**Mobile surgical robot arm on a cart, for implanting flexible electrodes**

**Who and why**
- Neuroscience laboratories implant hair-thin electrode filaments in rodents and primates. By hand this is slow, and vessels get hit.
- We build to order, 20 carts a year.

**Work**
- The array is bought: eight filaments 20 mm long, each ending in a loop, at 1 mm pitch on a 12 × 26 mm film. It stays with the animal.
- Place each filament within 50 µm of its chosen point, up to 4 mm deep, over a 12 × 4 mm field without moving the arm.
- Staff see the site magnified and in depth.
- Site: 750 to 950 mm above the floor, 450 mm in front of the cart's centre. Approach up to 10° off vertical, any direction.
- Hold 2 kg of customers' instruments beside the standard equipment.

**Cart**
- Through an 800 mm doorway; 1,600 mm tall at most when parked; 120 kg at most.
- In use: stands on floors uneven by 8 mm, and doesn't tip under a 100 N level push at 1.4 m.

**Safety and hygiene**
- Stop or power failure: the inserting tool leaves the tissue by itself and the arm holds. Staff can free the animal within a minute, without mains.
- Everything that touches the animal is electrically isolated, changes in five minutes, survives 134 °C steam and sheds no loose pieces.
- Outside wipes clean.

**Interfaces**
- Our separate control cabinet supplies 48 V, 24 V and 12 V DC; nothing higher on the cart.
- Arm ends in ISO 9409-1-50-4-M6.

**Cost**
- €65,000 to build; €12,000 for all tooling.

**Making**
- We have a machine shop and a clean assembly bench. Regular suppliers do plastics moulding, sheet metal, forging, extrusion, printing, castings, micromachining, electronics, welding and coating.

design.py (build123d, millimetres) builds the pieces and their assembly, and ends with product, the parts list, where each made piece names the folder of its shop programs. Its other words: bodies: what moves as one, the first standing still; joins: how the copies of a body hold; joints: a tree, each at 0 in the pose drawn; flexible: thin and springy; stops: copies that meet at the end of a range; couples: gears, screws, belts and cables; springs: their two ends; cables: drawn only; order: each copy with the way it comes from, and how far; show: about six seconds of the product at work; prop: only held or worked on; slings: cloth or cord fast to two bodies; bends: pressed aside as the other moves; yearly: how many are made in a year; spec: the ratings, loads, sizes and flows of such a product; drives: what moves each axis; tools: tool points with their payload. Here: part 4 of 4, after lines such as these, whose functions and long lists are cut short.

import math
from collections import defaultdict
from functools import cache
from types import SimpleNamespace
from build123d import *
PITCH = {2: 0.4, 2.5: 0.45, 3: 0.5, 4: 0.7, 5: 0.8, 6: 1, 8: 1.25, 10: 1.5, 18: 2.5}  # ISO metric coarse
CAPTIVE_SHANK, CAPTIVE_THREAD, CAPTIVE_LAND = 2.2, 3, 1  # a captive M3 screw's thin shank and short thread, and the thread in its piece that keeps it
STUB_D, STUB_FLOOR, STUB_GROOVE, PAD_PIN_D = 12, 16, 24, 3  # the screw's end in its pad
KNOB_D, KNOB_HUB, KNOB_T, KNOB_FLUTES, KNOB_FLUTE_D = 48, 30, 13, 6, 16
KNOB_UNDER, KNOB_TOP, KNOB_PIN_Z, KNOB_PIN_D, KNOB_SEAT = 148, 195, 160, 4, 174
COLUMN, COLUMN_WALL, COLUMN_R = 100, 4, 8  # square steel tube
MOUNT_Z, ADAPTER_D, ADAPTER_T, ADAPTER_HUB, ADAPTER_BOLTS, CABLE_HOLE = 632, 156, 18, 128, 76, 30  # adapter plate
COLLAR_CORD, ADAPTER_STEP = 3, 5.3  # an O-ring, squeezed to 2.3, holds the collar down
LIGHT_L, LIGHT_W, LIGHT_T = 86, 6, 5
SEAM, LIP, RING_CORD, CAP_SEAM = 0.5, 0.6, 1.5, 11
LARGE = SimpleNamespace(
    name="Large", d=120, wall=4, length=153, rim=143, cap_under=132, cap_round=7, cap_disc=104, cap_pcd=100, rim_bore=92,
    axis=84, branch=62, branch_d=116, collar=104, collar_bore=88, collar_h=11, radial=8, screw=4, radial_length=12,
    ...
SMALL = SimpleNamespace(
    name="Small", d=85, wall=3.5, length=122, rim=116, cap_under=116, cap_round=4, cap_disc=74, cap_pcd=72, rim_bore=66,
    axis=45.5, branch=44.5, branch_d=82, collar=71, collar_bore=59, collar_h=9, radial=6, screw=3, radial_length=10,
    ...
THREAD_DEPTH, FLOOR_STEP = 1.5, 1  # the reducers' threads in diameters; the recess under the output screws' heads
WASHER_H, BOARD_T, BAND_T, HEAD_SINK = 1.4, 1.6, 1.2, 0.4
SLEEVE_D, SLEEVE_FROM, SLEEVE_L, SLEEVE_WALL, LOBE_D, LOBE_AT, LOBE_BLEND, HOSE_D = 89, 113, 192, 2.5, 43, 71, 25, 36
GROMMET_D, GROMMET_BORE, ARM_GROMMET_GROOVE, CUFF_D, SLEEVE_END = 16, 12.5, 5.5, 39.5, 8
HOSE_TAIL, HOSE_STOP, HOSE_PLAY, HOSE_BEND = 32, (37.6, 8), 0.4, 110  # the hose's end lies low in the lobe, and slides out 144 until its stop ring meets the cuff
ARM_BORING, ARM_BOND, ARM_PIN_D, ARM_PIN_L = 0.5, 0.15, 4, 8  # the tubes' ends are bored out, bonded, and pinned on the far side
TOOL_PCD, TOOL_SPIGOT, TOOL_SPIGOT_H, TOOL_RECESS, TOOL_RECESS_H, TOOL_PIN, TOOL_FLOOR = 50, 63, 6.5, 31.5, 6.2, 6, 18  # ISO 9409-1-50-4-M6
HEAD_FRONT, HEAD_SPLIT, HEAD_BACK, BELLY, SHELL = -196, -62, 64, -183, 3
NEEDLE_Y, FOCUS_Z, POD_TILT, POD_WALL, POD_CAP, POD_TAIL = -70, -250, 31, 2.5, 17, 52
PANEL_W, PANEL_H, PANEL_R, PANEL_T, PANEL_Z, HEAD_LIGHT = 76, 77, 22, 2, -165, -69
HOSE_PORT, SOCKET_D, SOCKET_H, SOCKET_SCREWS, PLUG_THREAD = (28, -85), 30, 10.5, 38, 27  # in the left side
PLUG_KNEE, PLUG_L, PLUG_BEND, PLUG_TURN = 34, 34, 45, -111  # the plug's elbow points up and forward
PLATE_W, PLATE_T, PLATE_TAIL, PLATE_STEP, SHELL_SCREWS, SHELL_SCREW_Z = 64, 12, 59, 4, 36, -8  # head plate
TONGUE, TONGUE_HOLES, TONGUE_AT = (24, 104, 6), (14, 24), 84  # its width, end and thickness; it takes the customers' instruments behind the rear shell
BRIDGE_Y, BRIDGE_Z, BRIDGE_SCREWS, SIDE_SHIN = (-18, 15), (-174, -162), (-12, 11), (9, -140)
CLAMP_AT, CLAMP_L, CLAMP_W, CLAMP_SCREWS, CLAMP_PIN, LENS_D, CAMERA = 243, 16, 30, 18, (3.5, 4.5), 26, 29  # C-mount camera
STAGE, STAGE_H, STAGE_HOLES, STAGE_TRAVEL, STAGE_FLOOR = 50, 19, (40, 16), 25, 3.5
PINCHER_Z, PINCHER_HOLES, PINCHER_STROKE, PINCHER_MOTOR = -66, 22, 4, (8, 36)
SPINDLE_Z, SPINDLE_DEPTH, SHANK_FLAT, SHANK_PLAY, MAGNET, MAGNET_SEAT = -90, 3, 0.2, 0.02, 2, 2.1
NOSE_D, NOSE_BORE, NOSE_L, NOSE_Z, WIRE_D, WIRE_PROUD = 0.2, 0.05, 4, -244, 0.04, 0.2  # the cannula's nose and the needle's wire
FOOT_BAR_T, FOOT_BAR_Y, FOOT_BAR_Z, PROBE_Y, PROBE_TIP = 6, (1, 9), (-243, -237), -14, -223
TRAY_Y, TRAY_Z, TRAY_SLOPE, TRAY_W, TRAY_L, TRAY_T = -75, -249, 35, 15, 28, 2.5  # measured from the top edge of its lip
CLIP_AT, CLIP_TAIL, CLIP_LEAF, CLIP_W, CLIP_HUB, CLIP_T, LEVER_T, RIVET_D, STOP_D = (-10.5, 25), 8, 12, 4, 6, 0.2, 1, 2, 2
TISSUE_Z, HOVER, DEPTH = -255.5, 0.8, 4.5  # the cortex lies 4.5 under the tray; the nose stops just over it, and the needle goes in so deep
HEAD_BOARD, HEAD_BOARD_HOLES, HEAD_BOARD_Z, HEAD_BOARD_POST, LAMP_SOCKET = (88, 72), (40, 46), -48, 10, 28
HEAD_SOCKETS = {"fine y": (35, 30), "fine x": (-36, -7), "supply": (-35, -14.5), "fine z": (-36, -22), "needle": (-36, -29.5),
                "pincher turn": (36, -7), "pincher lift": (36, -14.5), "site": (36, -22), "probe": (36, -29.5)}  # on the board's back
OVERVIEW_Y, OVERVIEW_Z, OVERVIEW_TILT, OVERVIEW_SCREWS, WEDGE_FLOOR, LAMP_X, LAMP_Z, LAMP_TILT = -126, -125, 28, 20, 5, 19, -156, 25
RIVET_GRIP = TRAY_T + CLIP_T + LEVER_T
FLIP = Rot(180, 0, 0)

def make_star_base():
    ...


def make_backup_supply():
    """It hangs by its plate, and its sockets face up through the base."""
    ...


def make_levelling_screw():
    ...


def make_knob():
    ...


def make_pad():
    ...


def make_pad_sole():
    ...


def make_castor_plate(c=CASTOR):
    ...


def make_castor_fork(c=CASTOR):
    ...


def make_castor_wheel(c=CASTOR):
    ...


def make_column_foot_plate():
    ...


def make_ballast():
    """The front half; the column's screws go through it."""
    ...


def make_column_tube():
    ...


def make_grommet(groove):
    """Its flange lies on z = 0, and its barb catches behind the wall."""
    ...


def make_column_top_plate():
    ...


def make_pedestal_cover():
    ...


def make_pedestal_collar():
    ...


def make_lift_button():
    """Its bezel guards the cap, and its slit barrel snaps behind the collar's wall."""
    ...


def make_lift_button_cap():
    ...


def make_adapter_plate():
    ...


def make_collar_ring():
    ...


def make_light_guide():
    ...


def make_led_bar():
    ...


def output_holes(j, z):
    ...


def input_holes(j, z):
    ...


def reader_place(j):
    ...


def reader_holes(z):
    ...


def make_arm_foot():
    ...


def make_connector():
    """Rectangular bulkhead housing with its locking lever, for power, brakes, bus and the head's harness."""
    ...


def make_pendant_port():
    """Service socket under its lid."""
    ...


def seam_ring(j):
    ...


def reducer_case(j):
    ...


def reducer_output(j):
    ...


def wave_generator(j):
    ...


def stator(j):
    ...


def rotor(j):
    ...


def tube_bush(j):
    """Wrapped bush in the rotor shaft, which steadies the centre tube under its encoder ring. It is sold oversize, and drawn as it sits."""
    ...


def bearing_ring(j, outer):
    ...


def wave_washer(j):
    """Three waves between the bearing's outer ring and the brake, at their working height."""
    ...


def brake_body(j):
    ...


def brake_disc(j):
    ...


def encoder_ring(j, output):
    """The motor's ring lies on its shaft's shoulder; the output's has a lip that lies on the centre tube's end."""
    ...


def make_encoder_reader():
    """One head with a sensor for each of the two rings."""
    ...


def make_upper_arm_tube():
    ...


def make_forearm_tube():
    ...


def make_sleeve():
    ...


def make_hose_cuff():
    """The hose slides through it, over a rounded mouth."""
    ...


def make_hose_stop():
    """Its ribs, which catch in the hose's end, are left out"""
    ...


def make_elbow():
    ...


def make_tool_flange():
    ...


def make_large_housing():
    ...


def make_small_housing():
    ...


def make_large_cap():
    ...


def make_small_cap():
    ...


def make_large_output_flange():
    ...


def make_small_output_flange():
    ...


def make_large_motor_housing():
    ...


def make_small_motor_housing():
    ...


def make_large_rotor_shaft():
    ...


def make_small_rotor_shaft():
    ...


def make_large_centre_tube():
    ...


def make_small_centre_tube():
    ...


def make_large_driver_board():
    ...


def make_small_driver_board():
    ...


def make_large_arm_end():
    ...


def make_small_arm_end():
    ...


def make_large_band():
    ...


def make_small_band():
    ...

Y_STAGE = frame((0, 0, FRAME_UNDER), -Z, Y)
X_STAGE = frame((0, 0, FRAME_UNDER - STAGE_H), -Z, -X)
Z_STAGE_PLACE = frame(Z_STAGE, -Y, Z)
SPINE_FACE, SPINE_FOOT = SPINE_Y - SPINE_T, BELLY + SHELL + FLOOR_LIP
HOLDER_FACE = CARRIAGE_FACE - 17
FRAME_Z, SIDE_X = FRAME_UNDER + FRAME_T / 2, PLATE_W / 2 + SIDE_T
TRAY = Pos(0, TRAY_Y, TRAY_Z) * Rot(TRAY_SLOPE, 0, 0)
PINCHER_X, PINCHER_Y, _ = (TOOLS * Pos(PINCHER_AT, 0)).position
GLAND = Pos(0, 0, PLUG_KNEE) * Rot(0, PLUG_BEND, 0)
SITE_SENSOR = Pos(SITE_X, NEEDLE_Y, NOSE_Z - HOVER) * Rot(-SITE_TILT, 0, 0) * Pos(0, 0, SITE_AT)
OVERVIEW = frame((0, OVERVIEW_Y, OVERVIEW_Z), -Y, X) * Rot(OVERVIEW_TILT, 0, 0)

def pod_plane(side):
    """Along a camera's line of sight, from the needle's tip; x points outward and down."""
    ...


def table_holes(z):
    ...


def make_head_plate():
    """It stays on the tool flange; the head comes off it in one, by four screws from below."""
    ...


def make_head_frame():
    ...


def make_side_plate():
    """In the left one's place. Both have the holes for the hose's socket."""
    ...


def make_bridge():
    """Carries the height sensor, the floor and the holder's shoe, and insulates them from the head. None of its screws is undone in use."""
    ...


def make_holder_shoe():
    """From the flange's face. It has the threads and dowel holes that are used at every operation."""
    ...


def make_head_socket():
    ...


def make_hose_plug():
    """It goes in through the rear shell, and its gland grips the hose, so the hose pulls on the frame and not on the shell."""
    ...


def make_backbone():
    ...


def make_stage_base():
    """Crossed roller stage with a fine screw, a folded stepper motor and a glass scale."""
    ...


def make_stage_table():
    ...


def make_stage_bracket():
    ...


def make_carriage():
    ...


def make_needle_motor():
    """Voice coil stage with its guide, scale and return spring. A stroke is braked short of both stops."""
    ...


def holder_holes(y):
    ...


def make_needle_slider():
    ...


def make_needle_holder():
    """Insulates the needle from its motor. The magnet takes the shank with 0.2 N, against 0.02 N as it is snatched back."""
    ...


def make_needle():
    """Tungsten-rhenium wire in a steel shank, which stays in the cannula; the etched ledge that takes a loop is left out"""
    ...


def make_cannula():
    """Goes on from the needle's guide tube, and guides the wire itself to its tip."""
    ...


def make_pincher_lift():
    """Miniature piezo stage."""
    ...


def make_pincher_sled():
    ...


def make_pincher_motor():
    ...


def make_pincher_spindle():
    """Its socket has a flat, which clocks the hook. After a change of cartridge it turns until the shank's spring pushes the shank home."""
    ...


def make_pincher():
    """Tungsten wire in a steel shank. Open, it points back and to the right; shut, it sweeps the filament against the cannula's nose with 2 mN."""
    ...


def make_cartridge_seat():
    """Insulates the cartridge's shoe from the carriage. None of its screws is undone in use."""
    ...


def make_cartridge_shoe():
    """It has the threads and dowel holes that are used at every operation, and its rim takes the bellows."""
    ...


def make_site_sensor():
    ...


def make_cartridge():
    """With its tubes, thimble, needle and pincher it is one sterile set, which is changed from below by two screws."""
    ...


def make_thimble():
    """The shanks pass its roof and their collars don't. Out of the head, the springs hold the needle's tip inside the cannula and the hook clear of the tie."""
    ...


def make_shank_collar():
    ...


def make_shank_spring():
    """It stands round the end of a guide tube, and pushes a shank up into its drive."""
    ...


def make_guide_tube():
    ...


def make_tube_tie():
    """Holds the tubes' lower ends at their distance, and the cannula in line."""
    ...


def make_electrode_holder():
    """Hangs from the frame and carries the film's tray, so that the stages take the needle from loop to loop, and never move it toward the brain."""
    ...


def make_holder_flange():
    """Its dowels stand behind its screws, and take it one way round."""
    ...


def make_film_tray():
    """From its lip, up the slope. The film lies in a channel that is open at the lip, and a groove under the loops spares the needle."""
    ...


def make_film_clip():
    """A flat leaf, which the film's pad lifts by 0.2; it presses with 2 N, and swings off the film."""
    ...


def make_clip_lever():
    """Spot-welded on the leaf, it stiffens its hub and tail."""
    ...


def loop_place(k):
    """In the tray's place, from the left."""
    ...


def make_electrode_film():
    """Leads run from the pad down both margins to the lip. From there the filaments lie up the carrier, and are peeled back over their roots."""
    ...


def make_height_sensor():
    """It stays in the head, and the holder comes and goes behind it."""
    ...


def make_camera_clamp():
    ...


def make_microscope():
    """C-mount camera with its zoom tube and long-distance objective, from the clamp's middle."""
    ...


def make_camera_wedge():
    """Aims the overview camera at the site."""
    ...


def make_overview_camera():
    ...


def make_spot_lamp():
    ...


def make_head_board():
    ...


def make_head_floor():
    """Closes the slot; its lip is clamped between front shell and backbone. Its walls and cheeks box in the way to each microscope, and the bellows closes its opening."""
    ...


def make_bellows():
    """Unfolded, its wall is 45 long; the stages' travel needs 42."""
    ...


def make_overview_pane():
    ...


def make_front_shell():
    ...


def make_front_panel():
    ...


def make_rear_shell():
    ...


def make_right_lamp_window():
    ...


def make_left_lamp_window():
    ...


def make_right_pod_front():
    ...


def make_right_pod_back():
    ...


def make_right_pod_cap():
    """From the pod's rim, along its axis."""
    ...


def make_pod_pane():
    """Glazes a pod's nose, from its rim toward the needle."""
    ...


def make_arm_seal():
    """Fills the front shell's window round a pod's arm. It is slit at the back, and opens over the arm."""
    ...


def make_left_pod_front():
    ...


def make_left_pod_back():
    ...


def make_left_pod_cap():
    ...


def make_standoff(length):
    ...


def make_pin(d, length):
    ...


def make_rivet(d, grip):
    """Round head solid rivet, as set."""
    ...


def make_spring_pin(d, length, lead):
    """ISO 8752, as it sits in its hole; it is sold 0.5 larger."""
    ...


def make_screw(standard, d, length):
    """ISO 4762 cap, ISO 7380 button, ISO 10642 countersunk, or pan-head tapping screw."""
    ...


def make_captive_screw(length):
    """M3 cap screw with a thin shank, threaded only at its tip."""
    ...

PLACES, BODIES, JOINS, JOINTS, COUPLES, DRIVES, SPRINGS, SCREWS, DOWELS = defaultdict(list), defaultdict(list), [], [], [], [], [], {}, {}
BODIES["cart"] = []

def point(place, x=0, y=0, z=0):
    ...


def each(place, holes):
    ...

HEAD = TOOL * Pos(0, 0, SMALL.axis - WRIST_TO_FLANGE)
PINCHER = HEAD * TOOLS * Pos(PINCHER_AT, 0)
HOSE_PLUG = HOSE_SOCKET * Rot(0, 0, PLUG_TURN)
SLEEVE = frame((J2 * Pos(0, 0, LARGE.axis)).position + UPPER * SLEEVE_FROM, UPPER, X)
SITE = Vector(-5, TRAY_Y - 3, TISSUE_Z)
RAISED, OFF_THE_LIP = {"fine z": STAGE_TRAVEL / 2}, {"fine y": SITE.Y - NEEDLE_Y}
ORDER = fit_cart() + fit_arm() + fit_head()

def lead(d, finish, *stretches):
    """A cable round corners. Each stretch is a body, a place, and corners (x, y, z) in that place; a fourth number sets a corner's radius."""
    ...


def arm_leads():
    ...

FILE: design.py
def head_leads():
    """Each lead that rides on a stage has slack for its whole travel. That of the fine x stage turns forward inside the side plate, and passes over its own table."""
    back, outlet = SPINE_FACE - HEAD_BOARD_POST, -SIDE_X - SOCKET_H / 2
    port_y, port_z = HOSE_PORT

    def socket(name, run=12):
        x, up = HEAD_SOCKETS[name]
        return "head", HEAD, (x, back + run, HEAD_BOARD_Z + up), (x, back, HEAD_BOARD_Z + up)

    def from_hose(dx, dz, *corners):
        """Forward from the side of the head's socket."""
        x, z = outlet + dx, port_z + dz
        return "head", HEAD, (x, port_y - math.sqrt(SOCKET_D ** 2 / 4 - dz ** 2), z), *((x, y, z + rise) for y, rise in corners)

    def to_microscope(side):
        return "head", HEAD * pod_plane(side).location, *((across, side * y, along) for across, y, along in ((-15.5, -2, 224), (-15.5, 26.5, 224), (-5, 26.5, 266), (-5, CAMERA / 2, 266)))

    site, over = point(SITE_SENSOR, z=12.5), point(OVERVIEW, 0, CAMERA / 2 + 24, CAMERA / 2)
    leads = [lead(3.5, "orange rubber", from_hose(1.5, 4, (0, 0), (-25, 16)), socket("supply", 30)),
             lead(2.5, "black rubber", ("head", HEAD * Y_STAGE, (-STAGE / 2, 35, 6), (-70, 35, 6)), socket("fine y")),
             lead(2.5, "black rubber", ("y table", HEAD * X_STAGE, (16, 35, 9), (28.5, 35, 9), (28.5, 22, -9)), ("head", HEAD, (-38, -80, -30)), socket("fine x", 32)),
             lead(2.5, "black rubber", ("x table", HEAD * Z_STAGE_PLACE, (16, 35, 9), (32, 35, 9)), ("head", HEAD, (-36, -60, -74), (-36, -60, -94), (-36, -78, -94)), socket("fine z", 31)),
             lead(2.5, "black rubber", ("carriage", HEAD, (-12.5, -47, -125), (-28, -47, -125)), ("head", HEAD, (-36, -87, -135)), socket("needle", 22)),
             lead(1.5, "black rubber", ("carriage", HEAD, (PINCHER_X + 7, -47, -77), (26, -47, -77)), ("head", HEAD, (40, -72, -98)), socket("pincher lift", 32)),
             lead(1.5, "black rubber", ("sled", PINCHER, (0, 0, PINCHER_Z - 10 + PINCHER_MOTOR[1]), (0, 0, -34)), ("head", HEAD, (34, -56, -36)), socket("pincher turn", 28)),
             lead(1.5, "grey rubber", ("carriage", HEAD, point(SITE_SENSOR, z=7), site, (26, *site[1:])), ("head", HEAD, (32, -70, -110)), socket("site", 22)),
             lead(1.5, "grey rubber", ("head", HEAD, (0, PROBE_Y, BRIDGE_Z[0] + 8), (0, PROBE_Y, -150), (35, PROBE_Y, -150), (36, -75, -145)), socket("probe")),
             lead(1.5, "violet rubber", from_hose(-2.5, 6, (0, 0), (-20, 27), (NEEDLE_Y - 2, 27)), to_microscope(-1)),
             lead(1.5, "violet rubber", from_hose(-2.5, 9, (5, 0), (-20, 53), (-45, 53)), ("head", HEAD, (42, -45, -23), (42, NEEDLE_Y - 2, -50)), to_microscope(1)),
             lead(1.5, "violet rubber", from_hose(-2.5, 2, (-60, 0), (-90, over[2] - port_z - 2), (over[1], over[2] - port_z - 2)), ("head", HEAD, over, point(OVERVIEW, 0, CAMERA / 2, CAMERA / 2)))]
    for dx, finish in ((1, "red rubber"), (-1, "black rubber")):  # feed and return of the light and the two lamps
        leads.append(lead(1.2, finish, ("head", HEAD, (dx, HEAD_FRONT + LIGHT_T + 5.7, HEAD_LIGHT), (dx, back - BOARD_T, HEAD_LIGHT))))
        for side in (-1, 1):
            corners = ((LAMP_X, LAMP_Z - 6), (LAMP_X, LAMP_Z), (LAMP_SOCKET, LAMP_Z + 12), (LAMP_SOCKET, HEAD_BOARD_Z - HEAD_BOARD[1] / 2 + 1))
            leads.append(lead(1.2, finish, ("head", HEAD, *((side * x + dx, back - 3.5, z) for x, z in corners))))
    return leads


# The hose bends at three diameters, but for the knee at the sleeve's mouth; that one opens as the hose slides out
HOSE = lead(HOSE_D, "#e2e2e2 plastic", ("upper arm", SLEEVE, (-LOBE_AT, 0, HOSE_TAIL), (-LOBE_AT, 0, SLEEVE_L + 31, 45)), ("forearm", Pos(), (-15, 3, 1179, HOSE_BEND), (-63, -53, 1291, HOSE_BEND)),
            ("head", Pos(), (-101, -170, 1303, HOSE_BEND)), ("head", HOSE_PLUG * GLAND, (0, 0, PLUG_L + 62, HOSE_BEND), (0, 0, PLUG_L - 10)))
del HOSE["through"][8:12]  # it arches free from the forearm to the head


def copies(name, piece):
    return [place * piece for place in PLACES[name]]


if __name__ == "__main__":
    assembly = Compound(children=[
        *copies("Star base", make_star_base()),  # Star base
        *copies("Backup supply", make_backup_supply()),  # Backup supply
        *copies("Castor plate", make_castor_plate()),  # Castor plate
        *copies("Castor fork", make_castor_fork()),  # Castor fork
        *copies("Castor wheel", make_castor_wheel()),  # Castor wheel
        *copies("Levelling screw", make_levelling_screw()),  # Levelling screw
        *copies("Knob", make_knob()),  # Knob
        *copies("Pad", make_pad()),  # Pad
        *copies("Knob pin", make_spring_pin(KNOB_PIN_D, KNOB_HUB - 6, 0.75)),  # Knob pin
        *copies("Pad sole", make_pad_sole()),  # Pad sole
        *copies("Pad pin", make_spring_pin(PAD_PIN_D, 12, 0.6)),  # Pad pin
        *copies("Column foot plate", make_column_foot_plate()),  # Column foot plate
        *copies("Column tube", make_column_tube()),  # Column tube
        *copies("Column top plate", make_column_top_plate()),  # Column top plate
        *copies("Ballast", make_ballast()),  # Ballast
        *copies("Column grommet", make_grommet(COLUMN_WALL + 0.05)),  # Column grommet
        *copies("Pedestal collar", make_pedestal_collar()),  # Pedestal collar
        *copies("Lift button", make_lift_button()),  # Lift button
        *copies("Lift button cap", make_lift_button_cap()),  # Lift button cap
        *copies("Light guide", make_light_guide()),  # Light guide
        *copies("LED bar", make_led_bar()),  # LED bar
        *copies("Collar ring", make_collar_ring()),  # Collar ring
        *copies("Adapter plate", make_adapter_plate()),  # Adapter plate
        *copies("Pedestal cover", make_pedestal_cover()),  # Pedestal cover
        *copies("Dowel", make_pin(TOOL_PIN, 16)),  # Dowel
        *copies("Arm foot", make_arm_foot()),  # Arm foot
        *copies("Connector", make_connector()),  # Connector
        *copies("Pendant port", make_pendant_port()),  # Pendant port
        *copies("Large reducer case", reducer_case(LARGE)),  # Large reducer case
        *copies("Large reducer output", reducer_output(LARGE)),  # Large reducer output
        *copies("Large wave generator", wave_generator(LARGE)),  # Large wave generator
        *copies("Large rotor shaft", make_large_rotor_shaft()),  # Large rotor shaft
        *copies("Large motor housing", make_large_motor_housing()),  # Large motor housing
        *copies("Large output flange", make_large_output_flange()),  # Large output flange
        *copies("Large rotor", rotor(LARGE)),  # Large rotor
        *copies("Large stator", stator(LARGE)),  # Large stator
        *copies("Large bearing outer ring", bearing_ring(LARGE, True)),  # Large bearing outer ring
        *copies("Large bearing inner ring", bearing_ring(LARGE, False)),  # Large bearing inner ring
        *copies("Large centre tube", make_large_centre_tube()),  # Large centre tube
        *copies("Large tube bush", tube_bush(LARGE)),  # Large tube bush
        *copies("Large wave washer", wave_washer(LARGE)),  # Large wave washer
        *copies("Large brake", brake_body(LARGE)),  # Large brake
        *copies("Large brake disc", brake_disc(LARGE)),  # Large brake disc
        *copies("Large motor encoder ring", encoder_ring(LARGE, False)),  # Large motor encoder ring
        *copies("Large seam ring", seam_ring(LARGE)),  # Large seam ring
        *copies("Large output encoder ring", encoder_ring(LARGE, True)),  # Large output encoder ring
        *copies("Encoder reader", make_encoder_reader()),  # Encoder reader
        *copies("Large standoff", make_standoff(LARGE.post_h)),  # Large standoff
        *copies("Large driver board", make_large_driver_board()),  # Large driver board
        *copies("Large housing", make_large_housing()),  # Large housing
        *copies("Large cap", make_large_cap()),  # Large cap
        *copies("Large arm end", make_large_arm_end()),  # Large arm end
        *copies("Upper arm tube", make_upper_arm_tube()),  # Upper arm tube
        *copies("Arm grommet", make_grommet(ARM_GROMMET_GROOVE)),  # Arm grommet
        *copies("Sleeve", make_sleeve()),  # Sleeve
        *copies("Hose cuff", make_hose_cuff()),  # Hose cuff
        *copies("Hose stop", make_hose_stop()),  # Hose stop
        *copies("Arm pin", make_spring_pin(ARM_PIN_D, ARM_PIN_L, 0.75)),  # Arm pin
        *copies("Large band", make_large_band()),  # Large band
        *copies("Elbow", make_elbow()),  # Elbow
        *copies("Forearm tube", make_forearm_tube()),  # Forearm tube
        *copies("Small arm end", make_small_arm_end()),  # Small arm end
        *copies("Small housing", make_small_housing()),  # Small housing
        *copies("Small band", make_small_band()),  # Small band
        *copies("Small reducer case", reducer_case(SMALL)),  # Small reducer case
        *copies("Small reducer output", reducer_output(SMALL)),  # Small reducer output
        *copies("Small wave generator", wave_generator(SMALL)),  # Small wave generator
        *copies("Small rotor shaft", make_small_rotor_shaft()),  # Small rotor shaft
        *copies("Small motor housing", make_small_motor_housing()),  # Small motor housing
        *copies("Small output flange", make_small_output_flange()),  # Small output flange
        *copies("Small rotor", rotor(SMALL)),  # Small rotor
        *copies("Small stator", stator(SMALL)),  # Small stator
        *copies("Small bearing outer ring", bearing_ring(SMALL, True)),  # Small bearing outer ring
        *copies("Small bearing inner ring", bearing_ring(SMALL, False)),  # Small bearing inner ring
        *copies("Small centre tube", make_small_centre_tube()),  # Small centre tube
        *copies("Small tube bush", tube_bush(SMALL)),  # Small tube bush
        *copies("Small wave washer", wave_washer(SMALL)),  # Small wave washer
        *copies("Small brake", brake_body(SMALL)),  # Small brake
        *copies("Small brake disc", brake_disc(SMALL)),  # Small brake disc
        *copies("Small motor encoder ring", encoder_ring(SMALL, False)),  # Small motor encoder ring
        *copies("Small seam ring", seam_ring(SMALL)),  # Small seam ring
        *copies("Small output encoder ring", encoder_ring(SMALL, True)),  # Small output encoder ring
        *copies("Small standoff", make_standoff(SMALL.post_h)),  # Small standoff
        *copies("Small driver board", make_small_driver_board()),  # Small driver board
        *copies("Small cap", make_small_cap()),  # Small cap
        *copies("Tool flange", make_tool_flange()),  # Tool flange
        *copies("Head plate", make_head_plate()),  # Head plate
        *copies("Head frame", make_head_frame()),  # Head frame
        *copies("Side plate", make_side_plate()),  # Side plate
        *copies("Bridge", make_bridge()),  # Bridge
        *copies("Holder shoe", make_holder_shoe()),  # Holder shoe
        *copies("Head floor", make_head_floor()),  # Head floor
        *copies("Bellows", make_bellows()),  # Bellows
        *copies("Head socket", make_head_socket()),  # Head socket
        *copies("Hose plug", make_hose_plug()),  # Hose plug
        *copies("Stage base", make_stage_base()),  # Stage base
        *copies("Stage table", make_stage_table()),  # Stage table
        *copies("Stage bracket", make_stage_bracket()),  # Stage bracket
        *copies("Carriage", make_carriage()),  # Carriage
        *copies("Needle motor", make_needle_motor()),  # Needle motor
        *copies("Needle slider", make_needle_slider()),  # Needle slider
        *copies("Needle holder", make_needle_holder()),  # Needle holder
        *copies("Needle magnet", make_pin(MAGNET, MAGNET)),  # Needle magnet
        *copies("Pincher lift", make_pincher_lift()),  # Pincher lift
        *copies("Pincher sled", make_pincher_sled()),  # Pincher sled
        *copies("Cartridge seat", make_cartridge_seat()),  # Cartridge seat
        *copies("Cartridge shoe", make_cartridge_shoe()),  # Cartridge shoe
        *copies("Site sensor", make_site_sensor()),  # Site sensor
        *copies("Cartridge", make_cartridge()),  # Cartridge
        *copies("Thimble", make_thimble()),  # Thimble
        *copies("Shank collar", make_shank_collar()),  # Shank collar
        *copies("Shank spring", make_shank_spring()),  # Shank spring
        *copies("Pincher motor", make_pincher_motor()),  # Pincher motor
        *copies("Pincher spindle", make_pincher_spindle()),  # Pincher spindle
        *copies("Guide tube", make_guide_tube()),  # Guide tube
        *copies("Tube tie", make_tube_tie()),  # Tube tie
        *copies("Cannula", make_cannula()),  # Cannula
        *copies("Needle", make_needle()),  # Needle
        *copies("Pincher", make_pincher()),  # Pincher
        *copies("Electrode holder", make_electrode_holder()),  # Electrode holder
        *copies("Holder flange", make_holder_flange()),  # Holder flange
        *copies("Height sensor", make_height_sensor()),  # Height sensor
        *copies("Film tray", make_film_tray()),  # Film tray
        *copies("Film clip", make_film_clip()),  # Film clip
        *copies("Clip lever", make_clip_lever()),  # Clip lever
        *copies("Clip rivet", make_rivet(RIVET_D, RIVET_GRIP)),  # Clip rivet
        *copies("Electrode film", make_electrode_film()),  # Electrode film
        *copies("Backbone", make_backbone()),  # Backbone
        *copies("Camera clamp", make_camera_clamp()),  # Camera clamp
        *copies("Microscope", make_microscope()),  # Microscope
        *copies("Spot lamp", make_spot_lamp()),  # Spot lamp
        *copies("Camera wedge", make_camera_wedge()),  # Camera wedge
        *copies("Overview camera", make_overview_camera()),  # Overview camera
        *copies("Short standoff", make_standoff(HEAD_BOARD_POST)),  # Short standoff
        *copies("Head board", make_head_board()),  # Head board
        *copies("Right pod front", make_right_pod_front()),  # Right pod front
        *copies("Right pod back", make_right_pod_back()),  # Right pod back
        *copies("Right pod cap", make_right_pod_cap()),  # Right pod cap
        *copies("Left pod front", make_left_pod_front()),  # Left pod front
        *copies("Left pod back", make_left_pod_back()),  # Left pod back
        *copies("Left pod cap", make_left_pod_cap()),  # Left pod cap
        *copies("Pod pane", make_pod_pane()),  # Pod pane
        *copies("Arm seal", make_arm_seal()),  # Arm seal
        *copies("Rear shell", make_rear_shell()),  # Rear shell
        *copies("Front shell", make_front_shell()),  # Front shell
        *copies("Right lamp window", make_right_lamp_window()),  # Right lamp window
        *copies("Left lamp window", make_left_lamp_window()),  # Left lamp window
        *copies("Front panel", make_front_panel()),  # Front panel
        *copies("Overview pane", make_overview_pane()),  # Overview pane
        *copies("Dowel 2x6", make_pin(STOP_D, 6)),  # Dowel 2x6
        *copies("Dowel 2x8", make_pin(2, 8)),  # Dowel 2x8
        *copies("Dowel 2x12", make_pin(2, 12)),  # Dowel 2x12
        *copies("Dowel 3x8", make_pin(3, 8)),  # Dowel 3x8
        *copies("Dowel 4x10", make_pin(4, 10)),  # Dowel 4x10
        *copies("Button screw M3x10", make_screw("ISO7380", 3, 10)),  # Button screw M3x10
        *copies("Button screw M3x16", make_screw("ISO7380", 3, 16)),  # Button screw M3x16
        *copies("Button screw M3x6", make_screw("ISO7380", 3, 6)),  # Button screw M3x6
        *copies("Cap screw M10x80", make_screw("ISO4762", 10, 80)),  # Cap screw M10x80
        *copies("Cap screw M2.5x8", make_screw("ISO4762", 2.5, 8)),  # Cap screw M2.5x8
        *copies("Cap screw M2x20", make_screw("ISO4762", 2, 20)),  # Cap screw M2x20
        *copies("Cap screw M2x6", make_screw("ISO4762", 2, 6)),  # Cap screw M2x6
        *copies("Cap screw M2x8", make_screw("ISO4762", 2, 8)),  # Cap screw M2x8
        *copies("Cap screw M3x10", make_screw("ISO4762", 3, 10)),  # Cap screw M3x10
        *copies("Cap screw M3x12", make_screw("ISO4762", 3, 12)),  # Cap screw M3x12
        *copies("Cap screw M3x14", make_screw("ISO4762", 3, 14)),  # Cap screw M3x14
        *copies("Cap screw M3x16", make_screw("ISO4762", 3, 16)),  # Cap screw M3x16
        *copies("Cap screw M3x8", make_screw("ISO4762", 3, 8)),  # Cap screw M3x8
        *copies("Cap screw M4x10", make_screw("ISO4762", 4, 10)),  # Cap screw M4x10
        *copies("Cap screw M4x14", make_screw("ISO4762", 4, 14)),  # Cap screw M4x14
        *copies("Cap screw M4x16", make_screw("ISO4762", 4, 16)),  # Cap screw M4x16
        *copies("Cap screw M6x12", make_screw("ISO4762", 6, 12)),  # Cap screw M6x12
        *copies("Cap screw M6x16", make_screw("ISO4762", 6, 16)),  # Cap screw M6x16
        *copies("Cap screw M8x16", make_screw("ISO4762", 8, 16)),  # Cap screw M8x16
        *copies("Cap screw M8x20", make_screw("ISO4762", 8, 20)),  # Cap screw M8x20
        *copies("Countersunk screw M3x10", make_screw("ISO10642", 3, 10)),  # Countersunk screw M3x10
        *copies("Countersunk screw M4x12", make_screw("ISO10642", 4, 12)),  # Countersunk screw M4x12
        *copies("Stainless screw M3x14", make_screw("ISO4762", 3, 14)),  # Stainless screw M3x14
        *copies("Stainless screw M3x16", make_screw("ISO4762", 3, 16)),  # Stainless screw M3x16
        *copies("Captive screw M3x14", make_captive_screw(14)),  # Captive screw M3x14
        *copies("Captive screw M3x8", make_captive_screw(8)),  # Captive screw M3x8
        *copies("Tapping screw 2.9x9.5", make_screw("TAPPING", 2.9, 9.5)),  # Tapping screw 2.9x9.5
    ])


def made(material, finish, *names):
    return {name: {"folder": name.lower().replace(" ", "_"), "material": material, "finish": finish} for name in names}


def bought(name, material, finish, grams, *threads):
    return {"bought": name, "material": material, "finish": finish, "grams": grams, **({"threads": [t for some in threads for t in some]} if threads else {})}


def threads(places, d, depth, male=False, pitch=None):
    """Threads that run against each place's z."""
    return [{"male": male, "d": d, "pitch": pitch or PITCH[d], "from": point(place), "to": point(place, z=-depth)} for place in places]


def standoff(length):
    return bought(f"hexagon standoff M3 x {length}, male and female", "brass", "nickel", length * 0.2, threads([Pos()], 3, 6, True), threads([Pos(0, 0, length)], 3, 7))


def joint_pieces(j, gear, gear_grams, motor, motor_grams, brake, brake_grams, ring_grams, bearing, washer, washer_grams):
    n, ring_name = j.name, f"absolute magnetic encoder ring {j.ring_d}"
    return {
        **made("aluminium A356", WHITE, f"{n} housing"), **made("aluminium 6061-T6", WHITE, f"{n} arm end"), **made("PA12", WHITE, f"{n} cap"), **made("silicone", "#e4e4e4 rubber", f"{n} band"),
        **made("aluminium 7075-T6", "aluminium", f"{n} output flange"), **made("aluminium 6061-T6", "aluminium", f"{n} motor housing"), **made("alloy steel 42CrMo4", "bright steel", f"{n} rotor shaft"),
        **made("stainless steel 304", "stainless steel", f"{n} centre tube"), **made("FR4", "green", f"{n} driver board"),
        f"{n} reducer case": bought(gear, "alloy steel", "grey steel", gear_grams[0]),
        f"{n} reducer output": bought(gear, "bearing steel", "bright steel", gear_grams[1], threads([hole * FLIP for hole in output_holes(j, j.out)], j.screw, THREAD_DEPTH * j.screw)),
        f"{n} wave generator": bought(gear, "alloy steel", "bright steel", gear_grams[2], threads(input_holes(j, j.input_end), 3, THREAD_DEPTH * 3)),
        f"{n} stator": bought(motor, "laminated steel and potted copper", "copper", motor_grams[0]), f"{n} rotor": bought(motor, "steel with neodymium magnets", "nickel", motor_grams[1]),
        f"{n} brake": bought(brake, "steel", "blackened steel", brake_grams[0], threads(each(reader_place(j), reader_holes(0)), 2, 5)), f"{n} brake disc": bought(brake, "steel with friction lining", "grey steel", brake_grams[1]),
        f"{n} bearing outer ring": {"bought": bearing}, f"{n} bearing inner ring": {"bought": bearing},
        f"{n} wave washer": {**bought(washer, "spring steel", "bright steel", washer_grams), "flexible": True},
        f"{n} motor encoder ring": bought(f"{ring_name}, bore {j.ring_bore}", "steel", "blackened steel", ring_grams[0]), f"{n} output encoder ring": bought(f"{ring_name}, bore {j.tube_d} with stop lip", "steel", "blackened steel", ring_grams[1]),
        f"{n} tube bush": bought(f"wrapped composite bush {j.tube_d} x {j.tube_d + 2} x {j.bush}", "mild steel strip with sintered bronze and PTFE lining", "tin-plated steel", round(0.025 * j.tube_d * j.bush, 1)),
        f"{n} seam ring": bought(f"O-ring {j.skirt - 2.8:.0f} x {RING_CORD}, NBR 70", "rubber NBR", "black rubber", 1), f"{n} standoff": standoff(j.post_h)}


WHITE, BLACK, GRAPHITE, GREEN, PALE_GREEN = "#e9e9e9 paint", "#1e1e1e paint", "#3a3a3a paint", "#2b8a6c plastic", "#8fb0a6 plastic"
STAGE_NAME = "crossed roller stage 50 with stepper motor and CAN driver, 24 V 0.5 A, 25 mm travel, self-locking lead screw, 0.1 um scale, end switches"
NEEDLE_NAME = "voice coil linear motor stage with 1 um encoder, 24 V 1 A, 17 mm between its stops, 2 N, with return spring"
LIFT_NAME, PINCHER_NAME = "piezo linear motor stage with built-in controller, I2C, 3.3 V 0.3 A, 4 mm, 2 N", "micro gear motor 8 with encoder and insulating PEEK socket, 24 V 0.1 A"
CASTOR_NAME = "swivel castor with plate, wheel 75 x 50, 120 kg"
BUTTON_NAME = "snap-in panel push button 16 mm, momentary, guarded, two contacts, 48 V 1 A"
LOOP = (TRAY * loop_place(0)).position
PLUNGE = HOVER - WIRE_PROUD + DEPTH


def nose_at(x, y, z):
    """The stages' settings that bring the cannula's nose to a place in the head."""
    return {"fine x": round(-x, 2), "fine y": round(y - NEEDLE_Y, 2), "fine z": round(z - NOSE_Z, 2)}


product = {
    "name": "Flexible-electrode implanting robot",
    "yearly": 20,
    "pieces": {
        **made("cast iron", BLACK, "Star base"), **made("steel C45", "blackened steel", "Levelling screw", "Pad"), **made("aluminium 6061-T6", BLACK, "Knob"), **made("rubber NBR", "black rubber", "Pad sole"),
        **made("mild steel S235", GRAPHITE, "Column foot plate", "Column tube", "Column top plate", "Ballast"), **made("steel C45", "blackened steel", "Adapter plate"),
        **made("aluminium 5052-H32", WHITE, "Pedestal cover"), **made("PA12", GRAPHITE, "Pedestal collar"), **made("acrylic", "#4cc3ee plastic", "Light guide"),
        **made("aluminium 6061-T6", BLACK, "Arm foot"), **made("aluminium 6061-T6", WHITE, "Upper arm tube", "Forearm tube", "Tool flange"), **made("aluminium A356", WHITE, "Elbow"),
        **joint_pieces(LARGE, "hollow-shaft strain wave reducer size 25 with crossed roller output bearing, 100 to 1, 67 N m, tilting moment 258 N m", (1428, 420, 200),
                       "frameless torque motor 85 x 13 with thermistor, bore 51, 48 V, 1.4 N m, 0.13 N m/A", (336, 120),
                       "spring-applied hollow brake 1.6 N m, 48 V 8 W, bore 24", (240, 45), (13, 17), "BEARING 6805", "wave spring washer for a bearing of 37, 36.6 x 31 x 0.4, 60 N", 0.9),
        **joint_pieces(SMALL, "hollow-shaft hat-type strain wave reducer size 17 with crossed roller output bearing, 100 to 1, 24 N m, tilting moment 124 N m", (520, 170, 85),
                       "frameless torque motor 60 x 10 with thermistor, bore 33, 48 V, 0.5 N m, 0.09 N m/A", (140, 50),
                       "spring-applied hollow brake 0.6 N m, 48 V 5 W, bore 16.5", (108, 22), (6, 8), "BEARING 6803", "wave spring washer for bearing 6000, 25.6 x 21.4 x 0.3, 40 N", 0.365),
        **made("PA12", WHITE, "Sleeve", "Front shell", "Rear shell", "Head floor", "Right pod front", "Right pod back", "Left pod front", "Left pod back"),
        **made("resin", GREEN, "Right pod cap", "Left pod cap"), **made("resin", "#74b09e plastic", "Right lamp window", "Left lamp window"), **made("acrylic", PALE_GREEN, "Front panel"), **made("acrylic", "clear", "Overview pane"),
        **made("aluminium 6061-T6", "black anodised aluminium", "Head plate", "Head frame", "Side plate", "Backbone", "Stage bracket", "Carriage", "Camera clamp", "Camera wedge"),
        **made("acetal (POM)", "white plastic", "Bridge", "Cartridge seat"), **made("PC", "white plastic", "Needle holder"), **made("FR4", "green", "Head board"),
        **made("stainless steel 316", "stainless steel", "Electrode holder", "Holder flange", "Holder shoe", "Film tray", "Cartridge", "Cartridge shoe", "Thimble", "Shank collar", "Guide tube", "Tube tie"),
        **made("stainless steel 304", "stainless steel", "Shank spring", "Clip lever"), "Clip rivet": {"bought": f"RIVET {RIVET_D}x{RIVET_GRIP:g}", "material": "stainless steel 316", "finish": "stainless steel"},
        "Bellows": bought("pleated rectangular bellows of polyurethane-coated fabric, wipe-clean", "coated fabric", "white plastic", 3),
        **made("rubber NBR", "#e4e4e4 rubber", "Arm seal"), "Pod pane": bought("coated glass window 28 x 32 x 1.5, corners R11", "glass", "clear", 3),
        **{f"Captive screw M3x{length}": bought(f"captive cap screw M3 x {length}, shank {CAPTIVE_SHANK}, threaded over its last {CAPTIVE_THREAD}", "stainless steel 316", "stainless steel", grams,
                                                threads([Pos(0, 0, CAPTIVE_THREAD - length)], 3, CAPTIVE_THREAD, True)) for length, grams in ((14, 1), (8, 0.8))},
        "Backup supply": bought("48 V 5 A back-up supply with CAN, charger, fuse and switched output; lithium-ion battery 100 Wh with protection board and thermistor", "aluminium", "black anodised aluminium", 1100),
        "Lift button": bought(BUTTON_NAME, "PA6", "black plastic", 4), "Lift button cap": bought(BUTTON_NAME, "PA6", "#e0b000 plastic", 0.6),
        "Film clip": {"folder": "film_clip", "material": "stainless spring steel 301", "finish": "stainless steel", "flexible": True},
        "Electrode film": {**bought("array of eight flexible electrode filaments, 20 long, on a carrier film", "polyimide", "#b8862c plastic", 0.05), "prop": True},
        "Castor plate": bought(CASTOR_NAME, "steel", "#6a6a6a paint", 270), "Castor fork": bought(CASTOR_NAME, "steel", "#6a6a6a paint", 480),
        "Castor wheel": bought(CASTOR_NAME, "polyurethane on nylon", "black plastic", 210),
        "Knob pin": bought("slotted spring pin ISO 8752 4 x 24, heavy duty, 11.24 kN", "spring steel", "oiled spring steel", 1.4),
        "Arm pin": bought("slotted spring pin ISO 8752 4 x 8, heavy duty, 11.24 kN", "spring steel", "oiled spring steel", 0.5),
        "Pad pin": bought("slotted spring pin ISO 8752 3 x 12, heavy duty, 6.32 kN", "spring steel", "oiled spring steel", 0.4),
        "Collar ring": {"bought": f"ORING {ADAPTER_HUB}x{COLLAR_CORD}"}, "Dowel": {"bought": "ISO2338 6x16"}, "Short standoff": standoff(HEAD_BOARD_POST),
        **{f"{place} grommet": bought(f"snap-in cable grommet for a {GROMMET_D} hole, wall {wall}", "rubber NBR", "black rubber", 1) for place, wall in (("Column", COLUMN_WALL), ("Arm", ARM_GROMMET_GROOVE))},
        "LED bar": bought("blue LED bar 24 V 1 W", "FR4", "white plastic", 4),
        "Connector": bought("rectangular bulkhead connector with lever, 48 V 35 A, 24 signal poles and 3 coaxial", "zinc", "black paint", 110), "Pendant port": bought("teach pendant socket with lid", "PA6", "#3a3a3a plastic", 35),
        "Head socket": bought("circular hybrid socket with side outlet, 24 V 3 A, 8 poles, earth and 3 coaxial", "aluminium", "nickel", 20, threads([Pos(0, 0, SOCKET_H)], PLUG_THREAD, 7, pitch=1.5)),
        "Hose plug": bought("circular hybrid plug with coupling nut, 45 degree elbow and swivel hose gland 36, 8 poles, earth and 3 coaxial", "PA6", "#e2e2e2 plastic", 65, threads([Pos(0, 0, SOCKET_H)], PLUG_THREAD, 6, True, 1.5)),

        "Hose cuff": bought("sliding cuff for highly flexible polyurethane hose 36", "PA6", "#e2e2e2 plastic", 2), "Hose stop": bought("end ring for highly flexible polyurethane hose 36", "PA6", "#e2e2e2 plastic", 1),
        "Encoder reader": bought("dual read head for absolute magnetic rings, 3.3 V, 19 bit, with battery-free turn counter", "PA6", "black plastic", 2),
        "Stage base": bought(STAGE_NAME, "aluminium", "black anodised aluminium", 150), "Stage table": bought(STAGE_NAME, "aluminium", "black anodised aluminium", 60, threads(table_holes(STAGE_H), 3, 6)),
        "Needle motor": bought(NEEDLE_NAME, "steel", "grey steel", 70), "Needle slider": bought(NEEDLE_NAME, "aluminium", "aluminium", 8, threads(holder_holes(HOLDER_FACE), 2, 5)),
        "Pincher lift": bought(LIFT_NAME, "aluminium", "black anodised aluminium", 18), "Pincher sled": bought(LIFT_NAME, "aluminium", "aluminium", 11),
        "Pincher motor": bought(PINCHER_NAME, "stainless steel", "stainless steel", 9), "Pincher spindle": bought(PINCHER_NAME, "stainless steel and PEEK", "stainless steel", 1.5),
        "Needle": bought("etched tungsten-rhenium needle, 40 to 24 um, in a 0.6 shank of magnetic stainless 420", "stainless steel 420", "bright steel", 0.3),
        "Pincher": {**bought("bent tungsten micro hook, 50 um, in a 0.6 shank with a flat", "stainless steel", "bright steel", 0.4), "flexible": True},
        "Cannula": bought("stepped micro cannula, 1.2 to 0.2, bore 0.05", "stainless steel 316", "stainless steel", 0.03),
        "Needle magnet": {"bought": f"MAGNET {MAGNET}x{MAGNET}"},
        "Height sensor": bought("miniature optical distance sensor, 24 V, 20 to 40 mm, 0 to 10 V, insulated from its case", "stainless steel", "stainless steel", 6, threads([Pos(0, 0, 8)], 3, 8, True)),
        "Site sensor": bought("miniature optical distance sensor, 24 V, 55 to 80 mm, 0 to 10 V, insulated from its case", "stainless steel", "stainless steel", 4, threads([Pos(0, 0, 7)], 4, 7, True)),
        "Microscope": bought("C-mount camera, 20 MP, power over coax 12 V 2 W, with long-distance microscope lens, field 28 x 21, liquid-lens focus +-15", "aluminium", "black anodised aluminium", 210),
        "Overview camera": bought("C-mount camera, power over coax 12 V 2 W, with 12 mm lens", "aluminium", "black anodised aluminium", 90), "Spot lamp": bought("LED spot lamp 24 V 1 W", "aluminium", "aluminium", 6),
        **SCREWS, **DOWELS,
    },
    "bodies": dict(BODIES),
    "joins": JOINS,
    "joints": JOINTS,  # the arm's ranges are each joint's own; the controller keeps it clear of itself and the pedestal and within the hose's slack
    "couples": COUPLES,
    "stops": [{"joint": "clip", "at": angle, "between": [piece, "Dowel 2x6-1"]} for angle, piece in ((0, "Film clip-1"), (90, "Clip lever-1"))],
    "bends": [["Pincher-1", "Cannula-1"], ["Film clip-1", "Electrode film-1"]],
    "slings": [["Bellows-1", "head", "carriage"]],
    "springs": SPRINGS,
    "drives": DRIVES,
    "tools": [{"on": "Head plate-1", "at": point(HEAD, 0, TONGUE_AT, TONGUE[2] - PLATE_T), "payload_kg": 2}],  # beside the head's own 4.5 kg
    # Rails, all from the cabinet through the foot's connector; mains, a fuse for each rail and the braking resistor are in the cabinet. No rail is over 48 V.
    # The two-channel stop button cuts all twelve drives. It opens the head's 24 V drive rail at once, and the spring draws the needle out; the arm's drives stop and
    #   set their brakes, and 0.3 s later the 48 V contactors open. If the mains fails, the supply holds 48 V for 0.1 s, and each board sets its brake as the rail sags.
    # To free the patient after a stop or without mains, the film's clip is swung open and the lift button held: only then does the back-up supply feed the trunk, and on its
    #   CAN message the six drives take the weight, open their brakes and retrace their approach at 20 mm/s, 150 mm at most. Let go, they brake again.
    #   48 V 5 A    back-up: yellow lead with a CAN pair from the supply under the base to the connector, where it joins the trunk and is charged; yellow and white wires to the button
    #   48 V 10 A   slow fuse, soft start and blocking diode; black trunk with the CAN pair: connector, centre tubes, and from board to board (15 A plugs on the large, 10 A on the small).
    #               The tool joint's board ends the bus with 120 ohm, by its solder jumper. On each board a 1 A fuse feeds the brake and the converters,
    #               and a 54 V surge clamp and 200 uF (small: 100 uF) of hybrid polymer capacitors lie across the rail
    #   12 V 0.3 A  step-down converter on each driver board: gate drivers;  3.3 V 0.25 A from it by a second one: controller, CAN, encoder reader
    #   24 V 3 A    drive rail, through the stop relay: orange lead, by connector, base and shoulder joints, hose, plug and socket to the head board; a 1 A fuse for each stage,
    #               and one for the needle's and the pincher's bridges and the piezo stage's 3.3 V converter
    #   24 V 1 A    stays on: same lead, with a second CAN pair; the head board's controller, sensors and lamps; red and black wires to the pedestal's LED bar
    #   12 V 0.6 A  over the three violet coaxial leads, which go the same way to the two microscopes and the overview camera
    #   Earth       the connector's pin bonds the foot; the trunk's screen goes to a standoff in each joint, and a core of the orange lead to the head's socket and frame.
    #               Holder, tray, cartridge, needle and pincher hang in acetal, polycarbonate and PEEK, and touch no other metal
    # Each joint: motor (18 A peak large, 9 A small) on its board's three half bridges, and its thermistor on an input, red lead; brake on a low-side output
    #   with a 33 V clamp, which lets it close fast, blue lead; both encoder rings through the reader on the board's SPI socket, grey lead
    # Head: the three stages have CAN drivers and scales of their own; needle motor and pincher motor are on the head board's two H bridges and encoder inputs,
    #   and the pincher lift on its I2C socket, black leads; height sensor and site sensor on its analogue inputs, grey leads; two lamps and the LED bar
    #   on its low-side outputs, red and black wires
    "cables": [HOSE, *arm_leads(), *head_leads()],
    "order": ORDER,
    "show": [
        {"move": {"base": 25, "shoulder": 14, "elbow": 16, "wrist 1": 30, "wrist 2": 15, "tool": -30}, "seconds": 1.3},  # out over the table
        {"move": {"base": -15, "shoulder": 26, "elbow": 20, "wrist 1": 46, "wrist 2": 0, "tool": 15}, "seconds": 1.3},  # down to the opening
        {"move": nose_at(LOOP.X, LOOP.Y, LOOP.Z + 0.3), "seconds": 0.5},  # over a filament's loop
        {"move": {"needle": 0.25}, "seconds": 0.1},  # through it
        {"move": nose_at(LOOP.X, LOOP.Y - 1.5, LOOP.Z + 0.3), "seconds": 0.1},  # lifts it off the slope
        {"move": nose_at(LOOP.X, TRAY_Y - 1, TRAY_Z + 0.7), "seconds": 0.4},  # peels the filament back toward its root
        {"move": {"pincher lift": 3}, "seconds": 0.15},
        {"move": {"pincher turn": 90}, "seconds": 0.2},  # the hook holds it to the cannula
        {"move": nose_at(LOOP.X + 5, TRAY_Y - 7, TRAY_Z + 17), "seconds": 0.4},  # 19 from the root: the rest comes off
        {"move": nose_at(SITE.X, SITE.Y, SITE.Z + HOVER), "seconds": 0.5},  # to a site between the vessels, 7 from the root
        {"move": {"pincher turn": 0}, "seconds": 0.2},
        {"move": {"needle": round(PLUNGE, 2)}, "seconds": 0.3},  # 4.5 mm into the cortex, with 8 of slack
        {"move": {"needle": 0, "pincher lift": 0}, "seconds": 0.1},  # snatched back, it leaves the filament there
        {"move": RAISED, "seconds": 0.4},
        {"move": {"clip": 90}, "seconds": 0.3},  # after the last filament the surgeon opens the clip
        {"move": {"film": 12}, "seconds": 0.4},  # and takes the array off, which stays with the patient
    ],
    "spec": {"grams": 110000},
}
